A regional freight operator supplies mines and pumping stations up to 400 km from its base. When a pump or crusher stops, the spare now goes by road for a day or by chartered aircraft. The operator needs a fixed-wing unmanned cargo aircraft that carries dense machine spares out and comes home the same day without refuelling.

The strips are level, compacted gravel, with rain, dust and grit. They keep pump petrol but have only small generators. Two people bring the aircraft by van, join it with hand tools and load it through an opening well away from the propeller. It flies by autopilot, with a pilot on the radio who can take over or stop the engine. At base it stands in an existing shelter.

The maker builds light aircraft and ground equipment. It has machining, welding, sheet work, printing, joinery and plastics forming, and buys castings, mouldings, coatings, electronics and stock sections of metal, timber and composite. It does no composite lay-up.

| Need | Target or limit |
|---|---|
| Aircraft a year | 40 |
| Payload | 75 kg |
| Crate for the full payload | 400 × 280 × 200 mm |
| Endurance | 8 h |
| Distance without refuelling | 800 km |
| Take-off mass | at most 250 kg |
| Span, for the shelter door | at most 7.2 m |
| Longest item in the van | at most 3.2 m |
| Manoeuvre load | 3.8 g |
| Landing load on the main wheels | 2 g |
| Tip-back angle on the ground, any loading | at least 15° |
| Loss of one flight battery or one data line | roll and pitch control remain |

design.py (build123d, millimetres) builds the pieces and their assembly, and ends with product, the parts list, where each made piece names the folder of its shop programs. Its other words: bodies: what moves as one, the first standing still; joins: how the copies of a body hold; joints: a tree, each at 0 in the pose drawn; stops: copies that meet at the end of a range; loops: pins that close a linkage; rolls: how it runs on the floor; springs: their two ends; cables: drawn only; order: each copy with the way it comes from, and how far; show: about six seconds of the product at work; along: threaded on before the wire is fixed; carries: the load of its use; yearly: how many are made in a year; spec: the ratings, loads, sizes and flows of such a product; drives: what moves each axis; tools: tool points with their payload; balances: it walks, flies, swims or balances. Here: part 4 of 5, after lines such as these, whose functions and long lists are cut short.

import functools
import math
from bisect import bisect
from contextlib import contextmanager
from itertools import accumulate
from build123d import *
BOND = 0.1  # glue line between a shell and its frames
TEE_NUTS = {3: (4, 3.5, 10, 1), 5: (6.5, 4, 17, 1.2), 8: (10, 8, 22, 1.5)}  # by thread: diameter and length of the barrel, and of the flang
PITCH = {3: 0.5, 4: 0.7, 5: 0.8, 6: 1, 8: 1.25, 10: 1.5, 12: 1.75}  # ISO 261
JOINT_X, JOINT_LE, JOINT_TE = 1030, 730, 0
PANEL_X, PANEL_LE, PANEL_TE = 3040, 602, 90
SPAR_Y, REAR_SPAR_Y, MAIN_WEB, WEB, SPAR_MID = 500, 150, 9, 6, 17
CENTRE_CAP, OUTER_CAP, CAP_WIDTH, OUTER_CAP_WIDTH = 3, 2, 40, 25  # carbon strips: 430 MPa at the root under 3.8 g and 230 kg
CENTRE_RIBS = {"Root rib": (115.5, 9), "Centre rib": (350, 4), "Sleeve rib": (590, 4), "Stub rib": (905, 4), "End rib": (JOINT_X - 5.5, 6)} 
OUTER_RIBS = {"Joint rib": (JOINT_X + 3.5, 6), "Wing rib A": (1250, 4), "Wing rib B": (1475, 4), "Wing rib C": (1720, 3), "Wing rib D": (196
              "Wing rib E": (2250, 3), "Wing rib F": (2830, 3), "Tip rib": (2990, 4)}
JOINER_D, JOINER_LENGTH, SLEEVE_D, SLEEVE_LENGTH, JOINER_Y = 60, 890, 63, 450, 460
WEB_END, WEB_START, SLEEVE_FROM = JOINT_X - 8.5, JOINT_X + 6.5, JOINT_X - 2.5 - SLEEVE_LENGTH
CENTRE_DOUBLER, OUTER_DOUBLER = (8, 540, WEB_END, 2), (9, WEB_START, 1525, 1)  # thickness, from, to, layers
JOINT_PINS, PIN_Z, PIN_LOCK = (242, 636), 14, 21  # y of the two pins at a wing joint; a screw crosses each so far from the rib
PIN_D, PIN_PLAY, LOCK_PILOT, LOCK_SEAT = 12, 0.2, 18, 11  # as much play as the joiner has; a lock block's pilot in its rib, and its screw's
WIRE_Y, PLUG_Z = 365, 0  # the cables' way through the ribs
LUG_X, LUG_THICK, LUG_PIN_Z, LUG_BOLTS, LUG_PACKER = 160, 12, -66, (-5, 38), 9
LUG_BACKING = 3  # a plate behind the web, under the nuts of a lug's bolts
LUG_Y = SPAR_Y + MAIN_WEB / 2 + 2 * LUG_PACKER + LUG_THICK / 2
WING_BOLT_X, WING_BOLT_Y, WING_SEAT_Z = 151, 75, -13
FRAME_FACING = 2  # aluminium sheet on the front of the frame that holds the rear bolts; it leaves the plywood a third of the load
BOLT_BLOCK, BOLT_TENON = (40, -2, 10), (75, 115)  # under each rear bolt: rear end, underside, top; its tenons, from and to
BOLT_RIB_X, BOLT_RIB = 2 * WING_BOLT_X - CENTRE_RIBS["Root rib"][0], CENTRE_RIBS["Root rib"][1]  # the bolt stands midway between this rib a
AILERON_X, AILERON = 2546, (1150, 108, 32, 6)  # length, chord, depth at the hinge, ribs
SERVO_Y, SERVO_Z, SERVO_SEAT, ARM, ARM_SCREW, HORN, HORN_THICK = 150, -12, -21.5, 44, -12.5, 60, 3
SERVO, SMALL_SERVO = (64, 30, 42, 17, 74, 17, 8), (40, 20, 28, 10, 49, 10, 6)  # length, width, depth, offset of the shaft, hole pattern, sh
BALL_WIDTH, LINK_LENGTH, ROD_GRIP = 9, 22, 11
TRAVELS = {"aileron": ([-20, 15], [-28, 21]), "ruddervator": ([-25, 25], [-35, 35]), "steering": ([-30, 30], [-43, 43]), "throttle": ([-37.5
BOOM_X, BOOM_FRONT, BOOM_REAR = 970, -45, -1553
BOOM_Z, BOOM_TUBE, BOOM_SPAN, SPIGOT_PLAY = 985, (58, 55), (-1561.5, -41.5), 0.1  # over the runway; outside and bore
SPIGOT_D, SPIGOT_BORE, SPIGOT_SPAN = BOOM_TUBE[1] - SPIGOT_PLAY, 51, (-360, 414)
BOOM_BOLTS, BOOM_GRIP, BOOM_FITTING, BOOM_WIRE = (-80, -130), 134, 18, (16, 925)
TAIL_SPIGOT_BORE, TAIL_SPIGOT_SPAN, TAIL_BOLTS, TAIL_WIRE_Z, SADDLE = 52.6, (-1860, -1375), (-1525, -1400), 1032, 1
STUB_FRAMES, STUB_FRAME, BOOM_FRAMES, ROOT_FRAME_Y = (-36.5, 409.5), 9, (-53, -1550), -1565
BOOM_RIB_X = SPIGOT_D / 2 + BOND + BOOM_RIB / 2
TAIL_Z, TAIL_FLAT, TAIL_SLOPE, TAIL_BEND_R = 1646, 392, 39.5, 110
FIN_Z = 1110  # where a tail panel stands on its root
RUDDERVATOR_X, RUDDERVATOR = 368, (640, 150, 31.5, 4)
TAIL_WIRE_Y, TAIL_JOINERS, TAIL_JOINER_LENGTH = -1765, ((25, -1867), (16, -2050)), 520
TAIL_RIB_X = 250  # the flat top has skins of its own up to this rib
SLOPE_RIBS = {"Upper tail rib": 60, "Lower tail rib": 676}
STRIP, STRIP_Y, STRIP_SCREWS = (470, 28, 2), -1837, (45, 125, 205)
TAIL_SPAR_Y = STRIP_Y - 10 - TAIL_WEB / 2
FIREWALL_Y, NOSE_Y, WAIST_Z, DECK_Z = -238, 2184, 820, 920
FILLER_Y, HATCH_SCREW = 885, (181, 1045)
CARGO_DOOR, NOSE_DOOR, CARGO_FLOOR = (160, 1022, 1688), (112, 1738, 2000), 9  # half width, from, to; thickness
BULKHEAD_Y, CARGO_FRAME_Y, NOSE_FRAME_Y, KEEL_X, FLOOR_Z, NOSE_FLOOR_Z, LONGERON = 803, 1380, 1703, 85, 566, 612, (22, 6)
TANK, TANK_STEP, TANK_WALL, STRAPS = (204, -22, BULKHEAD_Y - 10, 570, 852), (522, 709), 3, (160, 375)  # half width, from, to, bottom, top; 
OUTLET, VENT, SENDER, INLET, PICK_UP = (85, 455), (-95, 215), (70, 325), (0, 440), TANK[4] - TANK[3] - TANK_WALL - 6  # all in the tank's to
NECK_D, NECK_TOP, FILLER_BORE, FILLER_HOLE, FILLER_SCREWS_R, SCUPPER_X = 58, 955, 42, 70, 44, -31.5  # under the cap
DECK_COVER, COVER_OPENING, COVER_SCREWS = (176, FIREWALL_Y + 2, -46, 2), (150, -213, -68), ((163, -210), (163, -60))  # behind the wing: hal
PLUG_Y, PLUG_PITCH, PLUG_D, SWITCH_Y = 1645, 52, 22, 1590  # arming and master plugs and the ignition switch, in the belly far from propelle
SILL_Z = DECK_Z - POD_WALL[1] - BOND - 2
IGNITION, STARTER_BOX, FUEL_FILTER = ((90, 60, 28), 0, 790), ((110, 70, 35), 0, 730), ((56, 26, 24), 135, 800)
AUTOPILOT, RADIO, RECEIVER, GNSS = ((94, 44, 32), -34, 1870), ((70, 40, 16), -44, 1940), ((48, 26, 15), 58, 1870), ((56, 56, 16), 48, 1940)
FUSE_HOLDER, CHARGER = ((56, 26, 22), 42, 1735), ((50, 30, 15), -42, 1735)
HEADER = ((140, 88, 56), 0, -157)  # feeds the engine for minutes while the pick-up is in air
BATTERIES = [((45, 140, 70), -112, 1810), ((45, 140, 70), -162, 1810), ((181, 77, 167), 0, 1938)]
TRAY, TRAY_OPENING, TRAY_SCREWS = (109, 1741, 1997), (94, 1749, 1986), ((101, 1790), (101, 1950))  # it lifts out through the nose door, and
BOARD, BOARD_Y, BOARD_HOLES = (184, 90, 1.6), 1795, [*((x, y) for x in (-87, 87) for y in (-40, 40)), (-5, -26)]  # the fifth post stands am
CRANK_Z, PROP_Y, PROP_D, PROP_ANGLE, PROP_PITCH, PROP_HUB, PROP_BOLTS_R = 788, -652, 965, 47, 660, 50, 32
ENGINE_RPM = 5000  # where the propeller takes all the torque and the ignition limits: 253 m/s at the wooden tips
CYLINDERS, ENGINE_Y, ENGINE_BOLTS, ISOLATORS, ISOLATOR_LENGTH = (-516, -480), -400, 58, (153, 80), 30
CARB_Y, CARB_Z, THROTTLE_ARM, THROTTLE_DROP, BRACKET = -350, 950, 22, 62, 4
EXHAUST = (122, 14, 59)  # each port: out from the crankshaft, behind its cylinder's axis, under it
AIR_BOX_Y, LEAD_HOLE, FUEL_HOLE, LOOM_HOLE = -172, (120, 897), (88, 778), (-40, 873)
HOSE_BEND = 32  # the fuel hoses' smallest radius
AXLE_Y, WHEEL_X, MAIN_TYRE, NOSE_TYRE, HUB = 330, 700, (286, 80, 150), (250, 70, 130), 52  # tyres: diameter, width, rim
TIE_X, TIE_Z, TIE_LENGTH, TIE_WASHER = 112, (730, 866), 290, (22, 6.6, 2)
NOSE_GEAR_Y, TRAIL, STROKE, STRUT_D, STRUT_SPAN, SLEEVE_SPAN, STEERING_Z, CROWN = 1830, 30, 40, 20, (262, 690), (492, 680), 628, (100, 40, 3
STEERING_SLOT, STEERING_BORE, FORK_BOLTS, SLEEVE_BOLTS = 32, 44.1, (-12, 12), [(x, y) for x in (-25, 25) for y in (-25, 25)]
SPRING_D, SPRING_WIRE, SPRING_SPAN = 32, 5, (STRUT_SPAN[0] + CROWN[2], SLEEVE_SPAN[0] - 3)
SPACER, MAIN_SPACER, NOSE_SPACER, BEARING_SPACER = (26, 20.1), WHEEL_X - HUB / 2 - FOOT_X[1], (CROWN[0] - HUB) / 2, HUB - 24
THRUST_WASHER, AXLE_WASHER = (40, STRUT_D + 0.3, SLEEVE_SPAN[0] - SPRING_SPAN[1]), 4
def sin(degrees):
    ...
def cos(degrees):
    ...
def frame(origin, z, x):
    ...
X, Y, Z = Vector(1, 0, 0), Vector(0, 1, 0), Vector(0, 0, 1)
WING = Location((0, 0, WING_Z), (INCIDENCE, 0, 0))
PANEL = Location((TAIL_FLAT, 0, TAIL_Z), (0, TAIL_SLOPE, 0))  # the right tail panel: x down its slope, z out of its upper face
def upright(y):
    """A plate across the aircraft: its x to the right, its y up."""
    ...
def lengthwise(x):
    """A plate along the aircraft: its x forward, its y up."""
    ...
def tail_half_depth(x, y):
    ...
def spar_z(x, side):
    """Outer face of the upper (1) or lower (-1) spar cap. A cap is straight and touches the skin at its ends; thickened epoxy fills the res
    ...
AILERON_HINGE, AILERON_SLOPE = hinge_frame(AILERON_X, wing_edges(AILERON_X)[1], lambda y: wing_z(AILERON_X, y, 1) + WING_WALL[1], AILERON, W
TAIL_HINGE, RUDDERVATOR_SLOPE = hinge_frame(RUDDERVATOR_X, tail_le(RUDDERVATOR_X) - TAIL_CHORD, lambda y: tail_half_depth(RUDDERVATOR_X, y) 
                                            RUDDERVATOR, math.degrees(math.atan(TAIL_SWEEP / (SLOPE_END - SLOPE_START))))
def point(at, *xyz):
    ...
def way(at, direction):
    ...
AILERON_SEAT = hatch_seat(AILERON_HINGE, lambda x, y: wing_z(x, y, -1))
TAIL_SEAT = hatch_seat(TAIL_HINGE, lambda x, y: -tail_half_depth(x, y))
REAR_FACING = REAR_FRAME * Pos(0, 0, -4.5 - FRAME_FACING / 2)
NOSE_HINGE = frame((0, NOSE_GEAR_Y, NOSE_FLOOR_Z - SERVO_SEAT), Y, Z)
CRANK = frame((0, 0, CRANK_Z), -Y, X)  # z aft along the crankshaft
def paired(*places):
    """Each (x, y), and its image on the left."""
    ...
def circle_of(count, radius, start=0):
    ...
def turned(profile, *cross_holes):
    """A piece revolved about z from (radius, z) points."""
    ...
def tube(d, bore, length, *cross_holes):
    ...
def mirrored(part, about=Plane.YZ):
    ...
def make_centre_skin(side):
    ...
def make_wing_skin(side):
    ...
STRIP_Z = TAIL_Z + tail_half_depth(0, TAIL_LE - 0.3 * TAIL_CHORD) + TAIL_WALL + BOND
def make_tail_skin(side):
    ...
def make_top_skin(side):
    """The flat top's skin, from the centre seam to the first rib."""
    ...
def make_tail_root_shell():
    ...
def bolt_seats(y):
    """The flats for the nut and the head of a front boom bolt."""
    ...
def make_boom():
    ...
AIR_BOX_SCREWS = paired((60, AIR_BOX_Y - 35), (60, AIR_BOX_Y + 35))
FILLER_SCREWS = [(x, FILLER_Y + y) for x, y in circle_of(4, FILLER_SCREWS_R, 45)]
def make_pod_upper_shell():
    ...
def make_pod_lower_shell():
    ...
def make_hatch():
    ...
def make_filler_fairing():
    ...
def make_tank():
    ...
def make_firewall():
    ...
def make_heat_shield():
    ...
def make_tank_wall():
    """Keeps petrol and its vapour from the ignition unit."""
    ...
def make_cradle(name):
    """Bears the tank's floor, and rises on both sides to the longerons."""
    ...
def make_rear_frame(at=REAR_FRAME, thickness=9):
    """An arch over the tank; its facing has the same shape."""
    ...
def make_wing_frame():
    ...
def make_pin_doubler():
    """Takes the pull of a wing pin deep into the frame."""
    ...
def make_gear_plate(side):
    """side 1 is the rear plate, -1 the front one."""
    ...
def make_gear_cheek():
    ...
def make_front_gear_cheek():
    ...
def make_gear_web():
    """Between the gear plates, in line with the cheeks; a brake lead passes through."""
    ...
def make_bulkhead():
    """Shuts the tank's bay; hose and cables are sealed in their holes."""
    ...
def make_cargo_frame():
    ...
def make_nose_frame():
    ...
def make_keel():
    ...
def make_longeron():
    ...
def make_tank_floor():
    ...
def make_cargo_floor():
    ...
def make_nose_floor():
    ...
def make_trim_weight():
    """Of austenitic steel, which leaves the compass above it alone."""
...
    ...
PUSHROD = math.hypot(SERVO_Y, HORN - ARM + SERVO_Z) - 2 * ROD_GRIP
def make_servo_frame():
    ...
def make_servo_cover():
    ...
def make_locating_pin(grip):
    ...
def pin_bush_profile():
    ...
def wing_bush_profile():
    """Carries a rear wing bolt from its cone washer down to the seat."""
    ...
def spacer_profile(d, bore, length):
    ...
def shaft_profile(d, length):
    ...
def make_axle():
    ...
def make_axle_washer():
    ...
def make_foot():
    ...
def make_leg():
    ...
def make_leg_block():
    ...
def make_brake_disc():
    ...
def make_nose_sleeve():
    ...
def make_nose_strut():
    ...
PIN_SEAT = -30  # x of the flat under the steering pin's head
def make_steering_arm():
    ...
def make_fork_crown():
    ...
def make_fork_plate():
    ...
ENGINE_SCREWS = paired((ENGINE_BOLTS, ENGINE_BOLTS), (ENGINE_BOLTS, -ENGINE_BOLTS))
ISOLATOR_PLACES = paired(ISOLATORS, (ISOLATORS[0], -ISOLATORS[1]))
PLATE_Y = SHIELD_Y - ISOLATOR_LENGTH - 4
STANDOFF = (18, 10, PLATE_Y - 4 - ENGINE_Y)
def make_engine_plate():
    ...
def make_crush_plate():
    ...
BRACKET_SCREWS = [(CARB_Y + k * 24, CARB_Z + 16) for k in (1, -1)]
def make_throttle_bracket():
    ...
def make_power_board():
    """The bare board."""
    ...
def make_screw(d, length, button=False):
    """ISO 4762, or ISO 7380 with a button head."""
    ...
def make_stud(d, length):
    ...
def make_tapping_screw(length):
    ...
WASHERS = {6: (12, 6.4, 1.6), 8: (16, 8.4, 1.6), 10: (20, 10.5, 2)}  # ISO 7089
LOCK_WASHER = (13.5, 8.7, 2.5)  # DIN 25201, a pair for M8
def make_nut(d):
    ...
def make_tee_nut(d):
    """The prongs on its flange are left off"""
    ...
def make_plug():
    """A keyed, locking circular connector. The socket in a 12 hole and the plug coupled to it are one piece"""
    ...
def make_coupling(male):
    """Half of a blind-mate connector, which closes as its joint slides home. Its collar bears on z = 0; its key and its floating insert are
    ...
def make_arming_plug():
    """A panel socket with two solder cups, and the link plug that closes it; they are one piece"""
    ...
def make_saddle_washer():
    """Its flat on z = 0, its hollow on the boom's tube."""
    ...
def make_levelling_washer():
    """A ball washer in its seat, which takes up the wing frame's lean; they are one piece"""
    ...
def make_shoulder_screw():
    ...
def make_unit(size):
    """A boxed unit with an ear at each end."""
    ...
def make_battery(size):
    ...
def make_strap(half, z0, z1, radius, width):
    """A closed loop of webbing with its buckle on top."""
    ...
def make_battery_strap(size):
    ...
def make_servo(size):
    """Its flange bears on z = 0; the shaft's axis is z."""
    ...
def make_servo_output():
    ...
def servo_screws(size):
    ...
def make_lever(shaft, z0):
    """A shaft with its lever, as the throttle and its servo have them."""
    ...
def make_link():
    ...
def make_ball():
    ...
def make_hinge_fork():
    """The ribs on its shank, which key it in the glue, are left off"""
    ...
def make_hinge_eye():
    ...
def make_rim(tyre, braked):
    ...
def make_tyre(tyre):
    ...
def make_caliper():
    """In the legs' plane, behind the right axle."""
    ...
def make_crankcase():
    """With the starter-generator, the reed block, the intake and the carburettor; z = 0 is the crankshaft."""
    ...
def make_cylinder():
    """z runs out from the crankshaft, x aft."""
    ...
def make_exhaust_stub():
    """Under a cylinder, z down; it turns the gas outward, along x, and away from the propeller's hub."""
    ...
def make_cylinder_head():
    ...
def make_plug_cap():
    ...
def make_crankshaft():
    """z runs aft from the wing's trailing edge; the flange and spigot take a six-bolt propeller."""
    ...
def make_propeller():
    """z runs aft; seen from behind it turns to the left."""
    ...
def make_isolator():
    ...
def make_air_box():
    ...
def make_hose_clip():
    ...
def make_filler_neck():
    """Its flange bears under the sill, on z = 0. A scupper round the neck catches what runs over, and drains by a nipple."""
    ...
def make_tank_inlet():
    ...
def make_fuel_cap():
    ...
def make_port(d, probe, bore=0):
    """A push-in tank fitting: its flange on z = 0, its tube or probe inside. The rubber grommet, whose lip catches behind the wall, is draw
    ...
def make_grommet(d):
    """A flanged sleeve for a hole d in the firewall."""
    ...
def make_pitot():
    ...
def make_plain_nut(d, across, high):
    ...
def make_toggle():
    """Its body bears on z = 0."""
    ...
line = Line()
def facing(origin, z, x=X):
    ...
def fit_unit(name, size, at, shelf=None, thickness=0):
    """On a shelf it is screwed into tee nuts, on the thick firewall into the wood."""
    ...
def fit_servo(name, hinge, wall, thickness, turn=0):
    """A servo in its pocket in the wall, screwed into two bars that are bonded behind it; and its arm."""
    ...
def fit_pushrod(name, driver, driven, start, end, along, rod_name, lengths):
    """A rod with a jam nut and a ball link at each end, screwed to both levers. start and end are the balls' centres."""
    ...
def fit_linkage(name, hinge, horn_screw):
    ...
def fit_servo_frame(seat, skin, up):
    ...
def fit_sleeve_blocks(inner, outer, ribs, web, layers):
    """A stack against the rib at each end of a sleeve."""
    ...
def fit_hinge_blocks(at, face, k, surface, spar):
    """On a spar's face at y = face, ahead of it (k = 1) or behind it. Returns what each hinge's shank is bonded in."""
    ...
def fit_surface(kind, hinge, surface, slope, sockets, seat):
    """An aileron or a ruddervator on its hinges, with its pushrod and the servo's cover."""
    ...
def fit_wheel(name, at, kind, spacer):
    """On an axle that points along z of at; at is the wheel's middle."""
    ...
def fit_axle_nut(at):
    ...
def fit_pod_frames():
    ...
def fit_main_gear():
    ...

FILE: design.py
def fit_nose_gear():
    at, axle, half = Pos(0, NOSE_GEAR_Y, 0), facing((0, NOSE_GEAR_Y - TRAIL, NOSE_TYRE[0] / 2), X), CROWN[0] / 2
    arm = at * Pos(0, 0, STEERING_Z)
    line.put("Steering arm", arm, Z, 80, body="nose steering")
    line.joint("nose steering", "airframe", arm.position, Z, range=TRAVELS["steering"][0])
    line.joint("nose fork", "nose steering", arm.position, Z, "slide", range=[0, STROKE - 0.1])
    with line.group("nose fork", -Z, 260, "nose fork"):
        line.put("Fork crown", at * Pos(0, 0, STRUT_SPAN[0]))
        line.put("Nose strut", at * Pos(0, 0, STRUT_SPAN[0]), Z, 40)
        line.screws(6, 50, at * facing((0, CROWN[1] / 2, STRUT_SPAN[0] + CROWN[2] / 2), Y), grip=CROWN[1])
        for k in (-1, 1):
            line.put("Fork plate", at * lengthwise(k * (half + 2.5)), X * k, 40)
            line.screws(6, 20, at * facing((k * (half + 5), 0, STRUT_SPAN[0] + CROWN[2] / 2), X * k), [(y, 0) for y in FORK_BOLTS])
            if k < 0:
                line.put("Axle", axle * Pos(0, 0, -half - 5), -X, 140)
                fit_wheel("nose wheel", axle, "Nose", NOSE_SPACER)
                line.put("Nose spacer", axle * Pos(0, 0, HUB / 2), X, 60)
        fit_axle_nut(axle * Pos(0, 0, half + 5))
        line.put("Nose spring", at * Pos(0, 0, SPRING_SPAN[0]), Z, 420)
        line.put("Thrust washer", at * Pos(0, 0, SPRING_SPAN[1]), Z, 220, body="airframe")
    line.put("Steering pin", arm * facing((PIN_SEAT, 0, 0), -X), -X, 66, body="nose steering")
    fit_linkage("nose steering", NOSE_HINGE, (20, None))


def fit_avionics():
    ledge = Pos(0, 0, WAIST_Z + LONGERON[1] / 2)
    with line.group("tray frame", Z, 110):
        wood = line.put("Tray frame", ledge * Pos(0, 0, 2), glue=["Longeron-1", "Longeron-2"])
        line.tee_nuts(3, wood, ledge, paired(*TRAY_SCREWS))
    tray = ledge * Pos(0, 0, 8)
    for name, (size, x, y) in zip(("Flight battery", "Flight battery", "Starter battery"), BATTERIES):
        battery = line.put(name, Pos(x, y, NOSE_FLOOR_Z), [Z * 130, Vector(-x, 20), Z * 200] if x else Z, 330)
        line.step([line.copy(f"{name} strap", Pos(0, y, NOSE_FLOOR_Z) * lengthwise(x), tie=[battery, "Nose floor-1"])], in_place="tied")
    with line.group("avionics", Z, 110):
        shelf = line.put("Avionics tray", tray * Pos(0, 0, -2))
        for name, (size, x, y) in {"Autopilot": AUTOPILOT, "Telemetry radio": RADIO, "Receiver": RECEIVER, "Satellite antenna": GNSS}.items():
            fit_unit(name, size, tray * Pos(x, y), shelf, 4)
        board = tray * Pos(0, BOARD_Y)
        line.several("Board spacer", [board * Pos(*at) for at in BOARD_HOLES], Z, 10)
        line.screws(3, 8, board * Pos(0, 0, -4) * Rot(180, 0, 0), [(x, -y) for x, y in BOARD_HOLES])
        line.put("Power board", board * Pos(0, 0, 20), Z, 30)
        line.screws(3, 8, board * Pos(0, 0, 20 + BOARD[2]), BOARD_HOLES)
    line.screws(3, 10, tray, paired(*TRAY_SCREWS))


def close_pod(firewall, frames):
    with line.group("deck", Z, 150):
        deck = line.put("Pod upper shell", Pos(), glue=[firewall, frames["Tank wall"], frames["rear"], frames["bulkhead"], frames["Cargo frame"], "Pod lower shell-1"])
        with line.group("sill", -Z, 110):
            sill = line.put("Sill", Pos(0, 0, SILL_Z), glue=[deck, frames["Nose frame"]])
            line.tee_nuts(5, sill, Pos(0, 0, SILL_Z - 2), paired(HATCH_SCREW))
        ring = line.put("Filler ring", Pos(0, FILLER_Y, DECK_Z + 3), Z, 10, glue=[deck])
        line.tee_nuts(3, ring, Pos(0, 0, DECK_Z + 6) * Rot(0, 180, 0), FILLER_SCREWS)
        line.step([line.copy("Filler neck", Pos(0, FILLER_Y, SILL_Z - 2)), line.copy("Fuel cap", Pos(0, FILLER_Y, NECK_TOP))], -Z, 170)
        line.screws(3, 16, Pos(0, 0, SILL_Z - 5) * Rot(0, 180, 0), FILLER_SCREWS)
        with line.group("deck doubler", -Z, 110):
            doubler = line.put("Deck doubler", Pos(0, 0, SILL_Z - 1), glue=[deck, firewall])
            line.tee_nuts(3, doubler, Pos(0, 0, SILL_Z - 4), paired(*COVER_SCREWS))
    cover = Pos(0, 0, DECK_Z + DECK_COVER[3])
    with line.group("deck cover", Z, 20):
        line.put("Deck cover", cover * Pos(0, 0, -DECK_COVER[3] / 2))
        line.step([line.copy("Air box", cover * Pos(0, AIR_BOX_Y)), line.copy("Air filter", facing((0, AIR_BOX_Y + 60, DECK_Z + 78), Y))], Z, 20)
        line.screws(3, 10, cover * Pos(0, 0, 2), AIR_BOX_SCREWS, grip=2 + DECK_COVER[3])
    line.screws(3, 10, cover, paired(*COVER_SCREWS), button=True)
    line.put("Filler fairing", Pos(), Z, 100, glue=[deck])
    with line.group("hatch", [Y * 18 + Z * 0.2, Z * 60]):
        hatch = line.put("Hatch", Pos())
        rim = line.put("Hatch frame", Pos(0, 0, DECK_Z + 3), -Z, 20, glue=[hatch])
        spacer = line.put("Tongue spacer", Pos(0, NOSE_DOOR[1] + 17, DECK_Z - 3), -Z, 20, glue=[rim])
        line.put("Hatch tongue", Pos(0, NOSE_DOOR[1] + 8, DECK_Z - 8), -Z, 20, glue=[spacer])
    line.screws(5, 16, Pos(0, 0, DECK_Z + 6), paired(HATCH_SCREW))


def fit_engine():
    shaft, throttle = CRANK * Rot(0, 0, -PROP_ANGLE), facing((26 + BRACKET, CARB_Y, CARB_Z), X)
    servo, ball = throttle * Pos(0, -THROTTLE_DROP), (THROTTLE_ARM, 0, 23 + BALL_WIDTH / 2)
    with line.group("engine", -Y, 120):
        engine = [line.copy("Crankcase", Pos(0, 0, CRANK_Z)), line.copy("Crankshaft", shaft, body="propeller"), line.copy("Throttle lever", throttle, body="throttle")]
        for k, y in zip((1, -1), CYLINDERS):
            engine += [line.copy(name, frame((0, y, CRANK_Z), X * k, -Y)) for name in ("Cylinder", "Cylinder head")]
            engine.append(line.copy("Plug cap", frame((240 * k, y, CRANK_Z), X * k, Y * k) * Rot(0, 0, -25 * k)))
            engine.append(line.copy("Exhaust stub", frame((k * EXHAUST[0], y - EXHAUST[1], CRANK_Z - EXHAUST[2]), -Z, X * k)))
        line.step(engine)
        line.put("Throttle bracket", lengthwise(26 + BRACKET / 2), [-Z * 33, X * 80])
        line.screws(4, 12, throttle, [(y - CARB_Y, z - CARB_Z) for y, z in BRACKET_SCREWS])
        line.step(small := [line.copy("Throttle servo case", servo), line.copy("Throttle servo lever", servo, body="throttle servo")], X, 50)
        line.screws(4, 8, servo * Pos(0, 0, 3), servo_screws(SMALL_SERVO))
        line.joint("throttle", "airframe", throttle.position, X, range=TRAVELS["throttle"][0])
        line.joint("throttle servo", "airframe", servo.position, X, range=TRAVELS["throttle"][1])
        fit_pushrod("throttle", "throttle servo", "throttle", point(servo, *ball), point(throttle, *ball), X, "Throttle rod", ((16, None), (16, None)))
        line.several("Standoff", [facing((x, ENGINE_Y, CRANK_Z + z), Y) for x, z in ENGINE_SCREWS], Y, 140)
        line.put("Engine plate", Pos(0, 0, CRANK_Z) * upright(PLATE_Y), Y, 20)
        line.screws(8, 150, facing((0, PLATE_Y + 4, CRANK_Z), Y), ENGINE_SCREWS, locked=True)
        hose = line.put("Intake hose", facing((0, CARB_Y + 35, CARB_Z), Y), Y, 30, press=[engine[0], "Air box-1"])
        for y in (CARB_Y + 37, AIR_BOX_Y - 71):
            line.put("Hose clip", facing((0, y, CARB_Z), Y), Y, 90, clamp=[hose])
    line.screws(8, 20, CRANK * Pos(0, 0, 4 - PLATE_Y), ISOLATOR_PLACES, locked=True)
    line.body, back = "propeller", PROP_HUB / 2 - PROP_Y
    line.put("Propeller", shaft * Pos(0, 0, -PROP_Y), -Y, 90)
    line.put("Crush plate", shaft * Pos(0, 0, back + 4), -Y, 40)
    line.screws(8, 70, shaft * Pos(0, 0, back + 8), circle_of(6, PROP_BOLTS_R), locked=True)
    line.body = "airframe"
    line.joint("propeller", "airframe", point(CRANK, 0, 0, -PROP_Y), -Y)
    line.drives += [{"joint": "propeller", "by": engine[:2], "rated": 45, "peak": 52, "speed": 6 * ENGINE_RPM}, {"joint": "throttle servo", "by": small, "rated": 1, "peak": 2, "speed": 400}]


def fit_boom_spigot(lower, rear, ribs):
    """With its ribs and frames. Returns what the upper skin is bonded to."""
    at = Pos(BOOM_X, 0, 0)
    with line.group(f"{line.side} boom spigot", way(WING, Z), 130):
        spigot = line.put("Boom spigot", at * frame((0, SPIGOT_SPAN[0], BOOM_Z), Y, -X), own="x")
        sides = [line.put("Boom rib", lengthwise(BOOM_X + k * BOOM_RIB_X), X * k, 20, glue=[spigot, lower, *[rear] * (k < 0)]) for k in (-1, 1)]
        back = line.put("Stub rear frame", at * upright(STUB_FRAMES[0]), -Y, 340, glue=[spigot, lower, *sides])
        line.put("Stub front frame", at * upright(STUB_FRAMES[1]), Y, 20, glue=[spigot, lower, *sides, *ribs])
        line.put("Joint socket", at * upright(STUB_FRAMES[0] - STUB_FRAME / 2) * Pos(*BOOM_WIRE), -Y, 20, "x", glue=[back])
    return [back, *sides]


def fit_centre_wing():
    up, out, ahead = way(WING, Z), X, way(WING, Y)
    with line.group("centre wing", [ahead * -36, up * 130]):
        lower = line.put("Centre lower skin", WING)
        cap = line.put("Centre spar cap", WING * Pos(-WEB_END, SPAR_Y, spar_z(0, -1) + CENTRE_CAP / 2), up, glue=[lower])
        webs = [web := line.put("Centre spar web", WING * upright(SPAR_Y), up, glue=[cap])]
        rear, packers = line.put("Centre rear spar", WING * upright(REAR_SPAR_Y), up, glue=[lower]), []
        bonded, seats, front, back, lug = [rear], [], SPAR_Y + MAIN_WEB / 2, SPAR_Y - MAIN_WEB / 2 - LUG_BACKING, LUG_Y + LUG_THICK / 2
        for _ in line.hands():
            for layer in range(CENTRE_DOUBLER[3]):
                webs.append(line.put("Centre web doubler", WING * upright(front + (layer + 0.5) * CENTRE_DOUBLER[0]), up, 110, glue=[webs[-1] if layer else web, cap]))
            ribs = [line.put(name, WING * lengthwise(x), up, 130, glue=[lower, web, *[rear] * (name == "Root rib")]) for name, (x, _) in CENTRE_RIBS.items()]
            blocks = fit_sleeve_blocks("Sleeve rib", "End rib", (ribs[2], ribs[4]), web, 3)
            line.put("Joiner sleeve", WING * facing((SLEEVE_FROM, JOINER_Y, SPAR_MID), out), out, SLEEVE_LENGTH + 20, "x", glue=ribs[2:] + blocks)
            seats.append(line.put("Bolt block", WING * Pos(WING_BOLT_X, 0, sum(BOLT_BLOCK[1:]) / 2), [out * 20, up * 80], glue=[ribs[0], rear]))
            bonded.append(line.put("Bolt rib", WING * lengthwise(BOLT_RIB_X), [out * 20, up * 80], glue=[seats[-1], rear, lower]))
            packer = web
            for layer in (0.5, 1.5):
                packer = line.put("Lug packer", WING * Pos(LUG_X, 0, SPAR_MID) * upright(front + layer * LUG_PACKER), up, 100, "x", glue=[packer, cap])
                packers.append(packer)
            line.put("Wing lug", WING * Pos(LUG_X, 0, 0) * upright(LUG_Y), up, 160, "x", glue=[packer])  # bonded and bolted up on a jig that holds both pins
            line.put("Lug backing plate", WING * Pos(LUG_X, 0, SPAR_MID) * upright(back + LUG_BACKING / 2), -ahead, 20, "x")
            line.screws(8, 55, WING * facing((LUG_X, lug, 0), Y), [(0, -z) for z in LUG_BOLTS], washer=True)
            line.nuts(8, [WING * facing((LUG_X, back, z), -Y) for z in LUG_BOLTS], 18)
            pins = [("Locating pin", WING * facing((JOINT_X - 2.5, y, PIN_Z), out), CENTRE_RIBS["End rib"][1]) for y in JOINT_PINS]
            for name, at, grip in (("Mount pin", WING * facing((LUG_X, lug, LUG_PIN_Z), Y), LUG_THICK), *pins):
                line.put(name, at, way(at, Z), 30, "x")
                line.nuts(10, [at * Pos(0, 0, -grip) * Rot(180, 0, 0)], 18, washer=True)
            line.put("Harness plug", WING * facing((rib_face("Root rib", -1), WIRE_Y, SPAR_MID), -out), -out, 20, "x", glue=ribs[:1])
            line.put("Joint socket", WING * facing((rib_face("End rib", 1), WIRE_Y, PLUG_Z), out), out, 20, "x", glue=ribs[-1:])
            bonded += fit_boom_spigot(lower, rear, ribs[3:]) + ribs
        bonded.append(line.put("Centre spar cap", WING * Pos(-WEB_END, SPAR_Y, spar_z(0, 1) - CENTRE_CAP / 2), up, glue=webs + packers))
        line.put("Centre upper skin", WING, up, 150, glue=[lower, *bonded])
        for _ in line.hands():
            line.put("Wing bush", WING * Pos(WING_BOLT_X, WING_BOLT_Y, 0), up, 60, "x", glue=[seats.pop(0)])
    line.screws(10, 60, WING * Pos(0, 0, 25), paired((WING_BOLT_X, WING_BOLT_Y)))

def fit_outer_wing(side):
    up, hinge = way(WING, Z), WING * AILERON_HINGE
    with line.group(f"{line.side} wing", X, SLEEVE_LENGTH + 20):
        web = line.put("Outer spar web", WING * upright(SPAR_Y))
        doubler = line.put("Outer web doubler", WING * upright(SPAR_Y + (MAIN_WEB + OUTER_DOUBLER[0]) / 2), way(WING, Y), 20, glue=[web])
        ribs = [line.put(name, WING * lengthwise(x), *((-X, 20) if name == "Joint rib" else (up, 100)), glue=[web]) for name, (x, _) in OUTER_RIBS.items()]
        ribs.append(line.put("Wing servo rib", hinge * lengthwise(SERVO_SEAT - 3), up, 100, glue=[web]))
        rear = line.put("Outer rear spar", hinge * upright(5 + WEB / 2), way(hinge, -Y), 160, glue=ribs)
        sockets = fit_hinge_blocks(hinge, 5 + WEB, 1, AILERON, rear)
        blocks, caps = fit_sleeve_blocks("Joint rib", "Wing rib B", (ribs[0], ribs[2]), web, 2), {}
        for k in (1, -1):
            start, end = (Vector(x, SPAR_Y, spar_z(x, k) - k * OUTER_CAP / 2) for x in (WEB_START, PANEL_X))
            caps[k] = line.put("Outer spar cap", WING * frame(start, (end - start).cross(Y), end - start), up * k, 30, glue=[web, doubler])
        sleeve = line.put("Joiner sleeve", WING * facing((JOINT_X + 0.5, JOINER_Y, SPAR_MID), X), -X, SLEEVE_LENGTH + 20, "x", glue=ribs[:3] + blocks)
        line.put("Wing joiner", WING * facing((JOINT_X - JOINER_LENGTH / 2, JOINER_Y, SPAR_MID), X), -X, SLEEVE_LENGTH + 20, "x", glue=[sleeve])
        line.several("Lock block", [WING * facing((WEB_START, y, PIN_Z), X) for y in JOINT_PINS], X, 20, "x", glue=ribs[:1])  # they and the sleeve set on the centre wing's pins and joiner
        pad = line.put("Plug pad", WING * facing((WEB_START + 2, WIRE_Y, PLUG_Z), X), X, 20, glue=ribs[:1])
        line.put("Joint plug", WING * facing((WEB_START, WIRE_Y, PLUG_Z), -X), -X, 25, "x", glue=[pad])
        fit_servo(f"{line.side} aileron", hinge, ribs[-1], 6)
        with line.group(f"{line.side} wing lower skin", -up, 130):
            lower = line.put(f"{side} wing lower skin", WING, own="x", glue=[*ribs, rear, caps[-1]])
            fit_servo_frame(hinge * AILERON_SEAT, lower, up)
        line.put(f"{side} wing upper skin", WING, up, 150, "x", glue=[*ribs, rear, caps[1], lower])
        fit_surface("Aileron", hinge, AILERON, AILERON_SLOPE, sockets, AILERON_SEAT)
    line.screws(5, 25, WING * Pos(WEB_START + LOCK_Z, 0, PIN_Z + LOCK_SEAT), [(0, y) for y in JOINT_PINS])


def fit_boom():
    at, slope = Pos(BOOM_X, 0, 0), way(WING, Vector(0, 1, -0.07).normalized())
    with line.group(f"{line.side} boom", -Y, 340):
        boom = line.put("Boom", WING * at, own="x")
        with line.group(f"{line.side} boom tube", slope, BOOM_SPAN[1] - BOOM_SPAN[0] + 20):
            core = line.put("Boom tube", at * frame((0, BOOM_SPAN[0], BOOM_Z), Y, -X), own="x")
            for name, y in (("Front boom fitting B", BOOM_BOLTS[1]), ("Front boom fitting A", BOOM_BOLTS[0])):  # each is pinned through its bolt hole while it sets
                line.put(name, at * upright(y), Y, -y, glue=[core, boom])
            for name, y, k, half, wire in zip(("Boom frame", "Rear boom frame"), BOOM_FRAMES, (1, -1), ("Joint plug", "Joint socket"), (BOOM_WIRE, (0, TAIL_WIRE_Z))):
                wood = line.put(name, at * upright(y), Y * k, 20, glue=[core, boom])
                line.put(half, at * facing((wire[0], y + 3 * k, wire[1]), Y * k), Y * k, 20, "x", glue=[wood])
    for y in BOOM_BOLTS:
        line.screws(8, 150, at * Pos(0, y, bolt_seats(y)[1]), washer=True, grip=BOOM_GRIP)


def fit_tail_half(side):
    up, hinge, top, root = way(PANEL, Z), PANEL * TAIL_HINGE, Pos(0, 0, TAIL_Z), Pos(BOOM_X, 0, 0)
    with line.group(f"{line.side} tail", X, TAIL_JOINER_LENGTH / 2 + 20):
        spar = line.put("Tail spar", upright(TAIL_SPAR_Y))
        flat = [line.put("Tail root rib", top * lengthwise(5), -X, 20, glue=[spar]), line.put("Tail top rib", top * lengthwise(TAIL_RIB_X), Z, glue=[spar])]
        ribs = [line.put(name, PANEL * lengthwise(x), up, glue=[spar]) for name, x in SLOPE_RIBS.items()]
        ribs.append(line.put("Tail servo rib", hinge * lengthwise(SERVO_SEAT - 3), up, glue=[spar]))
        rear = line.put("Tail rear spar", hinge * upright(5 + WEB / 2), way(hinge, -Y), 180, glue=ribs)
        sockets = fit_hinge_blocks(hinge, 5 + WEB, 1, RUDDERVATOR, rear)
        fin = line.put("Fin rib", frame((BOOM_X, 0, FIN_Z), -Z, Y), X, glue=[spar])
        spigot = line.put("Tail spigot", root * frame((0, TAIL_SPIGOT_SPAN[0], BOOM_Z), Y, -X), Y, 30, "x", glue=[spar])
        collar = line.put("Tail collar", root * upright(COLLAR_Y), -Y, 20, glue=[spar, spigot])
        front = line.put("Tail root frame", root * upright(ROOT_FRAME_Y), Y, 240, glue=[spigot])
        line.put("Joint plug", root * facing((0, ROOT_FRAME_Y + 3, TAIL_WIRE_Z), Y), Y, 20, "x", glue=[front])
        if line.hand > 0:
            for name, (_, y) in zip(("Front tail joiner", "Rear tail joiner"), TAIL_JOINERS):
                line.put(name, top * facing((-TAIL_JOINER_LENGTH / 2, y, 0), X), -X, TAIL_JOINER_LENGTH / 2 + 20, "x", glue=flat)
        strip_block = line.put("Strip block", Pos(0, STRIP_Y, TAIL_Z + tail_half_depth(0, STRIP_Y + 10) - BOND), Y, 40, "y", glue=[spar])
        fit_servo(f"{line.side} ruddervator", hinge, ribs[-1], 6)
        with line.group(f"{line.side} tail lower skin", -up, 140):
            lower = line.put(f"{side} tail lower skin", PANEL, own="x", glue=[*ribs, rear, spar, fin, flat[1]])
            fit_servo_frame(hinge * TAIL_SEAT, lower, up)
        line.put(f"{side} tail upper skin", PANEL, up, 140, "x", glue=[*ribs, rear, spar, fin, flat[1], lower])
        lower = line.put("Tail top lower skin", top * Pos(TAIL_RIB_X / 2, 0, 0), -Z, own="x", glue=[*flat, spar])
        line.put("Tail top upper skin", top * Pos(TAIL_RIB_X / 2, 0, 0), Z, own="x", glue=[*flat, spar, strip_block, lower])
        outer, inner = "AB"[::line.hand]
        shell = line.put(f"Tail root shell {outer}", lengthwise(BOOM_X), X, glue=[fin, front, collar])
        line.put(f"Tail root shell {inner}", lengthwise(BOOM_X), -X, glue=[fin, front, collar, shell])
        fit_surface("Ruddervator", hinge, RUDDERVATOR, RUDDERVATOR_SLOPE, sockets, TAIL_SEAT)


def fit_tail():
    with line.group("tail", -Y, 220):
        for side in line.hands():
            fit_tail_half(side)
        line.put("Tail strip", Pos(0, STRIP_Y, STRIP_Z + STRIP[2] / 2), Z, 20)
        line.screws(4, 12, Pos(0, STRIP_Y, STRIP_Z + STRIP[2]), paired(*((x, 0) for x in STRIP_SCREWS)), button=True)
    half = BOOM_TUBE[0] / 2 + SADDLE
    for _ in line.hands():
        for k in (1, -1):
            line.several("Saddle washer", [facing((BOOM_X + k * half, y, BOOM_Z), X * k) for y in TAIL_BOLTS], X * k, 15, "x")
        line.screws(6, 70, facing((BOOM_X + half, 0, BOOM_Z), X), [(y, 0) for y in TAIL_BOLTS], grip=2 * half, button=True)


def put_together():
    firewall, frames = fit_pod_frames()
    fit_main_gear()
    fit_nose_gear()
    fit_avionics()
    close_pod(firewall, frames)
    fit_engine()
    fit_centre_wing()
    for _ in line.hands():
        fit_boom()
    fit_tail()
    for side in line.hands():
        fit_outer_wing(side)


put_together()


def copies(name, piece):
    return [at * piece for at in line.places[name]]


if __name__ == "__main__":
    assembly = Compound(children=[
        *copies("Tank floor", make_tank_floor()),  # Tank floor
        *copies("Rear cradle", make_cradle("Rear cradle")),  # Rear cradle
        *copies("Middle cradle", make_cradle("Middle cradle")),  # Middle cradle
        *copies("Front cradle", make_cradle("Front cradle")),  # Front cradle
        *copies("Keel", make_keel()),  # Keel
        *copies("Sleeve plate", make_sleeve_plate()),  # Sleeve plate
        *copies("Fuel tank", make_tank()),  # Fuel tank
        *copies("Fuel outlet", make_port(14, PICK_UP, 6)),  # Fuel outlet
        *copies("Tank vent", make_port(20, 12, 10)),  # Tank vent
        *copies("Level sender", make_port(24, 270)),  # Level sender
        *copies("Tank inlet", make_tank_inlet()),  # Tank inlet
        *copies("Sump valve", make_port(14, 9)),  # Sump valve
        *copies("Tank strap", make_strap(TANK[0], FLOOR_Z, TANK[4], 40, 40)),  # Tank strap
        *copies("Nose floor", make_nose_floor()),  # Nose floor
        *copies("Nose sleeve", make_nose_sleeve()),  # Nose sleeve
        *copies("Strut bush", tube(26.04, STRUT_D, 25)),  # Strut bush
        *copies("Nut bar", make_nut_bar()),  # Nut bar
        *copies("Servo case", make_servo(SERVO)),  # Servo case
        *copies("Servo output", make_servo_output()),  # Servo output
        *copies("Servo arm", make_servo_arm()),  # Servo arm
        *copies("Fuse holder", make_unit(FUSE_HOLDER[0])),  # Fuse holder
        *copies("Charger", make_unit(CHARGER[0])),  # Charger
        *copies("Trim weight", make_trim_weight()),  # Trim weight
        *copies("Longeron", make_longeron()),  # Longeron
        *copies("Rear frame", make_rear_frame()),  # Rear frame
        *copies("Rear frame facing", make_rear_frame(REAR_FACING, FRAME_FACING)),  # Rear frame facing
        *copies("Tank wall", make_tank_wall()),  # Tank wall
        *copies("Bulkhead", make_bulkhead()),  # Bulkhead
        *copies("Cargo frame", make_cargo_frame()),  # Cargo frame
        *copies("Nose frame", make_nose_frame()),  # Nose frame
        *copies("Wing frame", make_wing_frame()),  # Wing frame
        *copies("Pin doubler", make_pin_doubler()),  # Pin doubler
        *copies("Pin bush", turned(pin_bush_profile())),  # Pin bush
        *copies("Header tank", make_unit(HEADER[0])),  # Header tank
        *copies("Rear gear plate", make_gear_plate(1)),  # Rear gear plate
        *copies("Leg block", make_leg_block()),  # Leg block
        *copies("Gear web", make_gear_web()),  # Gear web
        *copies("Front gear plate", make_gear_plate(-1)),  # Front gear plate
        *copies("Gear cheek", make_gear_cheek()),  # Gear cheek
        *copies("Front gear cheek", make_front_gear_cheek()),  # Front gear cheek
        *copies("Tie rod", make_stud(6, TIE_LENGTH)),  # Tie rod
        *copies("Levelling washer", make_levelling_washer()),  # Levelling washer
        *copies("Tie washer", tube(*TIE_WASHER)),  # Tie washer
        *copies("Nut block", make_nut_block()),  # Nut block
        *copies("Firewall", make_firewall()),  # Firewall
        *copies("Heat shield", make_heat_shield()),  # Heat shield
        *copies("Lead grommet", make_grommet(14)),  # Lead grommet
        *copies("Loom grommet", make_grommet(28)),  # Loom grommet
        *copies("Isolator", make_isolator()),  # Isolator
        *copies("Ignition unit", make_unit(IGNITION[0])),  # Ignition unit
        *copies("Starter controller", make_unit(STARTER_BOX[0])),  # Starter controller
        *copies("Fuel filter", make_unit(FUEL_FILTER[0])),  # Fuel filter
        *copies("Cargo floor", make_cargo_floor()),  # Cargo floor
        *copies("Pod lower shell", make_pod_lower_shell()),  # Pod lower shell
        *copies("Ignition switch", make_toggle()),  # Ignition switch
        *copies("Switch nut", make_plain_nut(6, 8, 2)),  # Switch nut
        *copies("Arming plug", make_arming_plug()),  # Arming plug
        *copies("Master plug", make_arming_plug()),  # Master plug
        *copies("Socket nut", make_plain_nut(PLUG_D, 27, 4)),  # Socket nut
        *copies("Pitot tube", make_pitot()),  # Pitot tube
        *copies("Foot", make_foot()),  # Foot
        *copies("Leg", make_leg()),  # Leg
        *copies("Axle", make_axle()),  # Axle
        *copies("Main spacer", turned(spacer_profile(*SPACER, MAIN_SPACER))),  # Main spacer
        *copies("Main rim", make_rim(MAIN_TYRE, True)),  # Main rim
        *copies("Main tyre", make_tyre(MAIN_TYRE)),  # Main tyre
        *copies("Bearing outer ring", tube(42, 27, 12)),  # Bearing outer ring
        *copies("Bearing inner ring", tube(27, 20, 12)),  # Bearing inner ring
        *copies("Bearing spacer", turned(spacer_profile(*SPACER, BEARING_SPACER))),  # Bearing spacer
        *copies("Brake disc", make_brake_disc()),  # Brake disc
        *copies("Axle washer", make_axle_washer()),  # Axle washer
        *copies("Brake caliper", make_caliper()),  # Brake caliper
        *copies("Steering arm", make_steering_arm()),  # Steering arm
        *copies("Fork crown", make_fork_crown()),  # Fork crown
        *copies("Nose strut", make_nose_strut()),  # Nose strut
        *copies("Fork plate", make_fork_plate()),  # Fork plate
        *copies("Nose spacer", turned(spacer_profile(*SPACER, NOSE_SPACER))),  # Nose spacer
        *copies("Nose rim", make_rim(NOSE_TYRE, False)),  # Nose rim
        *copies("Nose tyre", make_tyre(NOSE_TYRE)),  # Nose tyre
        *copies("Nose spring", tube(SPRING_D, SPRING_D - 2 * SPRING_WIRE, SPRING_SPAN[1] - SPRING_SPAN[0])),  # Nose spring
        *copies("Thrust washer", turned(spacer_profile(*THRUST_WASHER))),  # Thrust washer
        *copies("Steering pin", make_shoulder_screw()),  # Steering pin
        *copies("Pushrod", turned(shaft_profile(4, PUSHROD))),  # Pushrod
        *copies("Jam nut", make_plain_nut(4, 7, 3.2)),  # Jam nut
        *copies("Ball link", make_link()),  # Ball link
        *copies("Link ball", make_ball()),  # Link ball
        *copies("Tray frame", make_tray_frame()),  # Tray frame
        *copies("Flight battery", make_battery(BATTERIES[0][0])),  # Flight battery
        *copies("Flight battery strap", make_battery_strap(BATTERIES[0][0])),  # Flight battery strap
        *copies("Starter battery", make_battery(BATTERIES[2][0])),  # Starter battery
        *copies("Starter battery strap", make_battery_strap(BATTERIES[2][0])),  # Starter battery strap
        *copies("Avionics tray", make_avionics_tray()),  # Avionics tray
        *copies("Autopilot", make_unit(AUTOPILOT[0])),  # Autopilot
        *copies("Telemetry radio", make_unit(RADIO[0])),  # Telemetry radio
        *copies("Receiver", make_unit(RECEIVER[0])),  # Receiver
        *copies("Satellite antenna", make_unit(GNSS[0])),  # Satellite antenna
        *copies("Board spacer", tube(6, 3, 20)),  # Board spacer
        *copies("Power board", make_power_board()),  # Power board
        *copies("Pod upper shell", make_pod_upper_shell()),  # Pod upper shell
        *copies("Sill", make_sill()),  # Sill
        *copies("Filler ring", make_filler_ring()),  # Filler ring
        *copies("Filler neck", make_filler_neck()),  # Filler neck
        *copies("Fuel cap", make_fuel_cap()),  # Fuel cap
        *copies("Deck doubler", make_deck_doubler()),  # Deck doubler
        *copies("Deck cover", make_deck_cover()),  # Deck cover
        *copies("Air box", make_air_box()),  # Air box
        *copies("Air filter", turned(spacer_profile(68, 0, 30))),  # Air filter
        *copies("Filler fairing", make_filler_fairing()),  # Filler fairing
        *copies("Hatch", make_hatch()),  # Hatch
        *copies("Hatch frame", make_hatch_frame()),  # Hatch frame
        *copies("Tongue spacer", make_tongue_spacer()),  # Tongue spacer
        *copies("Hatch tongue", make_hatch_tongue()),  # Hatch tongue
        *copies("Crankcase", make_crankcase()),  # Crankcase
        *copies("Crankshaft", make_crankshaft()),  # Crankshaft
        *copies("Throttle lever", make_lever(6, -45 - BRACKET)),  # Throttle lever
        *copies("Cylinder", make_cylinder()),  # Cylinder
        *copies("Cylinder head", make_cylinder_head()),  # Cylinder head
        *copies("Plug cap", make_plug_cap()),  # Plug cap
        *copies("Exhaust stub", make_exhaust_stub()),  # Exhaust stub
        *copies("Throttle bracket", make_throttle_bracket()),  # Throttle bracket
        *copies("Throttle servo case", make_servo(SMALL_SERVO)),  # Throttle servo case
        *copies("Throttle servo lever", make_lever(SMALL_SERVO[6], 3)),  # Throttle servo lever
        *copies("Throttle rod", make_stud(4, 40)),  # Throttle rod
        *copies("Standoff", turned(spacer_profile(*STANDOFF))),  # Standoff
        *copies("Engine plate", make_engine_plate()),  # Engine plate
        *copies("Intake hose", tube(46, 40, AIR_BOX_Y - 60 - CARB_Y - 35)),  # Intake hose
        *copies("Hose clip", make_hose_clip()),  # Hose clip
        *copies("Propeller", make_propeller()),  # Propeller
        *copies("Crush plate", make_crush_plate()),  # Crush plate
        *copies("Centre lower skin", make_centre_skin(-1)),  # Centre lower skin
        *copies("Centre spar cap", make_spar_cap(-WEB_END, WEB_END)),  # Centre spar cap
        *copies("Centre spar web", make_centre_web()),  # Centre spar web
        *copies("Centre rear spar", make_centre_rear_spar()),  # Centre rear spar
        *copies("Root rib", make_centre_rib("Root rib")),  # Root rib
        *copies("Centre rib", make_centre_rib("Centre rib")),  # Centre rib
        *copies("Sleeve rib", make_centre_rib("Sleeve rib")),  # Sleeve rib
        *copies("Stub rib", make_centre_rib("Stub rib")),  # Stub rib
        *copies("End rib", make_centre_rib("End rib")),  # End rib
        *copies("Sleeve block", make_sleeve_block()),  # Sleeve block
        *copies("Centre web doubler", make_web_doubler(CENTRE_DOUBLER)),  # Centre web doubler
        *copies("Joiner sleeve", tube(SLEEVE_D, JOINER_D + 0.2, SLEEVE_LENGTH)),  # Joiner sleeve
        *copies("Bolt block", make_bolt_block()),  # Bolt block
        *copies("Bolt rib", make_bolt_rib()),  # Bolt rib
        *copies("Lug packer", make_lug_packer()),  # Lug packer
        *copies("Wing lug", make_wing_lug()),  # Wing lug
        *copies("Lug backing plate", make_lug_backing_plate()),  # Lug backing plate
        *copies("Mount pin", make_locating_pin(LUG_THICK)),  # Mount pin
        *copies("Locating pin", make_locating_pin(CENTRE_RIBS["End rib"][1])),  # Locating pin
        *copies("Harness plug", make_plug()),  # Harness plug
        *copies("Joint socket", make_coupling(False)),  # Joint socket
        *copies("Joint plug", make_coupling(True)),  # Joint plug
        *copies("Boom spigot", make_boom_spigot()),  # Boom spigot
        *copies("Boom rib", make_boom_rib()),  # Boom rib
        *copies("Stub rear frame", make_stub_rear_frame()),  # Stub rear frame
        *copies("Stub front frame", make_stub_front_frame()),  # Stub front frame
        *copies("Centre upper skin", make_centre_skin(1)),  # Centre upper skin
        *copies("Wing bush", turned(wing_bush_profile())),  # Wing bush
        *copies("Boom", make_boom()),  # Boom
        *copies("Boom tube", make_boom_tube()),  # Boom tube
        *copies("Boom frame", make_boom_frame(0)),  # Boom frame
        *copies("Rear boom frame", make_boom_frame(1)),  # Rear boom frame
        *copies("Front boom fitting B", make_front_fitting(BOOM_BOLTS[1])),  # Front boom fitting B
        *copies("Front boom fitting A", make_front_fitting(BOOM_BOLTS[0])),  # Front boom fitting A
        *copies("Tail spar", make_tail_spar()),  # Tail spar
        *copies("Tail root rib", make_flat_tail_rib(6, False)),  # Tail root rib
        *copies("Tail top rib", make_flat_tail_rib(4, True)),  # Tail top rib
        *copies("Upper tail rib", make_slope_rib("Upper tail rib")),  # Upper tail rib
        *copies("Lower tail rib", make_slope_rib("Lower tail rib")),  # Lower tail rib
        *copies("Tail servo rib", make_slope_rib("Tail servo rib")),  # Tail servo rib
        *copies("Tail rear spar", make_tail_rear_spar()),  # Tail rear spar
        *copies("Hinge block", make_hinge_block()),  # Hinge block
        *copies("Fin rib", make_fin_rib()),  # Fin rib
        *copies("Tail spigot", make_tail_spigot()),  # Tail spigot
        *copies("Tail collar", make_tail_collar()),  # Tail collar
        *copies("Tail root frame", make_tail_root_frame()),  # Tail root frame
        *copies("Front tail joiner", make_tail_joiner(0)),  # Front tail joiner
        *copies("Rear tail joiner", make_tail_joiner(1)),  # Rear tail joiner
        *copies("Strip block", make_strip_block()),  # Strip block
        *copies("Right tail lower skin", make_tail_skin(-1)),  # Right tail lower skin
        *copies("Servo frame", make_servo_frame()),  # Servo frame
        *copies("Right tail upper skin", make_tail_skin(1)),  # Right tail upper skin
        *copies("Tail top lower skin", make_top_skin(-1)),  # Tail top lower skin
        *copies("Tail top upper skin", make_top_skin(1)),  # Tail top upper skin
        *copies("Tail root shell A", make_tail_root_shell()),  # Tail root shell A
        *copies("Tail root shell B", mirrored(make_tail_root_shell(), Plane.XY)),  # Tail root shell B
        *copies("Ruddervator upper skin", make_surface_upper_skin(RUDDERVATOR, True)),  # Ruddervator upper skin
        *copies("Ruddervator spar", make_surface_spar(RUDDERVATOR)),  # Ruddervator spar
        *copies("Ruddervator edge strip", make_edge_strip(RUDDERVATOR)),  # Ruddervator edge strip
        *copies("Ruddervator rib", make_surface_rib(RUDDERVATOR)),  # Ruddervator rib
        *copies("Ruddervator horn", make_horn(RUDDERVATOR, RUDDERVATOR_SLOPE, True)),  # Ruddervator horn
        *copies("Ruddervator lower skin", make_surface_lower_skin(RUDDERVATOR)),  # Ruddervator lower skin
        *copies("Hinge eye", make_hinge_eye()),  # Hinge eye
        *copies("Hinge fork", make_hinge_fork()),  # Hinge fork
        *copies("Servo cover", make_servo_cover()),  # Servo cover
        *copies("Left tail lower skin", mirrored(make_tail_skin(-1))),  # Left tail lower skin
        *copies("Left tail upper skin", mirrored(make_tail_skin(1))),  # Left tail upper skin
        *copies("Tail strip", make_tail_strip()),  # Tail strip
        *copies("Saddle washer", make_saddle_washer()),  # Saddle washer
        *copies("Outer spar web", make_outer_web()),  # Outer spar web
        *copies("Outer web doubler", make_web_doubler(OUTER_DOUBLER)),  # Outer web doubler
        *copies("Joint rib", make_outer_rib("Joint rib")),  # Joint rib
        *copies("Wing rib A", make_outer_rib("Wing rib A")),  # Wing rib A
        *copies("Wing rib B", make_outer_rib("Wing rib B")),  # Wing rib B
        *copies("Wing rib C", make_outer_rib("Wing rib C")),  # Wing rib C
        *copies("Wing rib D", make_outer_rib("Wing rib D")),  # Wing rib D
        *copies("Wing rib E", make_outer_rib("Wing rib E")),  # Wing rib E
        *copies("Wing rib F", make_outer_rib("Wing rib F")),  # Wing rib F
        *copies("Tip rib", make_outer_rib("Tip rib")),  # Tip rib
        *copies("Wing servo rib", make_outer_rib("Wing servo rib")),  # Wing servo rib
        *copies("Outer rear spar", make_outer_rear_spar()),  # Outer rear spar
        *copies("Outer spar cap", make_spar_cap(WEB_START, PANEL_X)),  # Outer spar cap
        *copies("Wing joiner", tube(JOINER_D, JOINER_D - 5, JOINER_LENGTH)),  # Wing joiner
        *copies("Lock block", make_lock_block()),  # Lock block
        *copies("Plug pad", make_plug_pad()),  # Plug pad
        *copies("Right wing lower skin", make_wing_skin(-1)),  # Right wing lower skin
        *copies("Right wing upper skin", make_wing_skin(1)),  # Right wing upper skin
        *copies("Aileron upper skin", make_surface_upper_skin(AILERON, False)),  # Aileron upper skin
        *copies("Aileron spar", make_surface_spar(AILERON)),  # Aileron spar
        *copies("Aileron edge strip", make_edge_strip(AILERON)),  # Aileron edge strip
        *copies("Aileron rib", make_surface_rib(AILERON)),  # Aileron rib
        *copies("Aileron horn", make_horn(AILERON, AILERON_SLOPE, False)),  # Aileron horn
        *copies("Aileron lower skin", make_surface_lower_skin(AILERON)),  # Aileron lower skin
        *copies("Left wing lower skin", mirrored(make_wing_skin(-1))),  # Left wing lower skin
        *copies("Left wing upper skin", mirrored(make_wing_skin(1))),  # Left wing upper skin
        *copies("Button screw M3x6", make_screw(3, 6, button=True)),  # Button screw M3x6
        *copies("Button screw M3x10", make_screw(3, 10, button=True)),  # Button screw M3x10
        *copies("Button screw M4x12", make_screw(4, 12, button=True)),  # Button screw M4x12
        *copies("Button screw M5x12", make_screw(5, 12, button=True)),  # Button screw M5x12
        *copies("Button screw M6x70", make_screw(6, 70, button=True)),  # Button screw M6x70
        *copies("Lock washer M8", tube(*LOCK_WASHER)),  # Lock washer M8
        *copies("Nut M3", make_nut(3)),  # Nut M3
        *copies("Nut M4", make_nut(4)),  # Nut M4
        *copies("Nut M6", make_nut(6)),  # Nut M6
        *copies("Nut M8", make_nut(8)),  # Nut M8
        *copies("Nut M10", make_nut(10)),  # Nut M10
        *copies("Nut M12", make_nut(12)),  # Nut M12
        *copies("Screw M3x8", make_screw(3, 8)),  # Screw M3x8
        *copies("Screw M3x10", make_screw(3, 10)),  # Screw M3x10
        *copies("Screw M3x12", make_screw(3, 12)),  # Screw M3x12
        *copies("Screw M3x16", make_screw(3, 16)),  # Screw M3x16
        *copies("Screw M4x8", make_screw(4, 8)),  # Screw M4x8
        *copies("Screw M4x12", make_screw(4, 12)),  # Screw M4x12
        *copies("Screw M4x16", make_screw(4, 16)),  # Screw M4x16
        *copies("Screw M4x20", make_screw(4, 20)),  # Screw M4x20
        *copies("Screw M5x16", make_screw(5, 16)),  # Screw M5x16
        *copies("Screw M5x25", make_screw(5, 25)),  # Screw M5x25
        *copies("Screw M6x20", make_screw(6, 20)),  # Screw M6x20
        *copies("Screw M6x25", make_screw(6, 25)),  # Screw M6x25
        *copies("Screw M6x30", make_screw(6, 30)),  # Screw M6x30
        *copies("Screw M6x50", make_screw(6, 50)),  # Screw M6x50
        *copies("Screw M6x60", make_screw(6, 60)),  # Screw M6x60
        *copies("Screw M6x70", make_screw(6, 70)),  # Screw M6x70
        *copies("Screw M8x20", make_screw(8, 20)),  # Screw M8x20
        *copies("Screw M8x25", make_screw(8, 25)),  # Screw M8x25
        *copies("Screw M8x55", make_screw(8, 55)),  # Screw M8x55
        *copies("Screw M8x70", make_screw(8, 70)),  # Screw M8x70
        *copies("Screw M8x90", make_screw(8, 90)),  # Screw M8x90
        *copies("Screw M8x150", make_screw(8, 150)),  # Screw M8x150
        *copies("Screw M10x60", make_screw(10, 60)),  # Screw M10x60
        *copies("Tapping screw", make_tapping_screw(13)),  # Tapping screw
        *copies("Tee nut M3", make_tee_nut(3)),  # Tee nut M3
        *copies("Tee nut M5", make_tee_nut(5)),  # Tee nut M5
        *copies("Tee nut M8", make_tee_nut(8)),  # Tee nut M8
        *copies("Washer M6", tube(*WASHERS[6])),  # Washer M6
        *copies("Washer M8", tube(*WASHERS[8])),  # Washer M8

        *copies("Washer M10", tube(*WASHERS[10])),  # Washer M10
    ])


def made(material, finish, *names):
    return {name: {"folder": name.lower().replace(" ", "_"), "material": material, "finish": finish} for name in names}


def bought(what, finish, material, grams, tapped=(), **words):
    """tapped: (d, start, end) of each of its threaded holes."""
    threads = [{"male": False, "d": d, "pitch": PITCH[d], "from": list(start), "to": list(end)} for d, start, end in tapped]
    return {"bought": what, "finish": finish, "material": material, "grams": grams, **({"threads": threads} if threads else {}), **words}


def tee_nut(d):
    _, length, _, flange = TEE_NUTS[d]
    return bought(f"pronged tee nut M{d}", "zinc steel", "steel", {3: 0.8, 5: 3, 8: 7}[d], [(d, (0, 0, length), (0, 0, -flange))])


def fasteners():
    standards = {"Screw": "ISO4762", "Button screw": "ISO7380", "Nut": "ISO10511", "Washer": "ISO7089"}
    split = {name: name.rpartition(" ") for name in line.places}
    return {name: {"bought": f"{standards[kind]} {size}", "finish": "zinc steel"} for name, (kind, _, size) in split.items() if kind in standards and size[0] == "M"}


def cable(d, *points, finish="black rubber", hand=1):
    points = [Vector(hand * p.X, p.Y, p.Z) for p in map(Vector, points)]
    runs = [(b - a).normalized() / (b - a).length for a, b in zip(points, points[1:])]
    ways = [(a + b).normalized() for a, b in zip([runs[0], *runs], [*runs, runs[-1]])]
    return {"d": d, "finish": finish, "through": [["airframe", [round(c, 1) for c in p], [round(c, 3) for c in w]] for p, w in zip(points, ways)]}


def both(d, *points, **words):
    return [cable(d, *points, hand=hand, **words) for hand in (1, -1)]


def within(at, *points):
    return [point(at, *p) for p in points]


def hose_bend(start, heading, toward, turn=90):
    """Points along a fuel hose's bend."""
    return [Vector(start) + (heading * sin(a) + toward.normalized() * (1 - cos(a))) * HOSE_BEND for a in range(0, turn + 1, 15)]
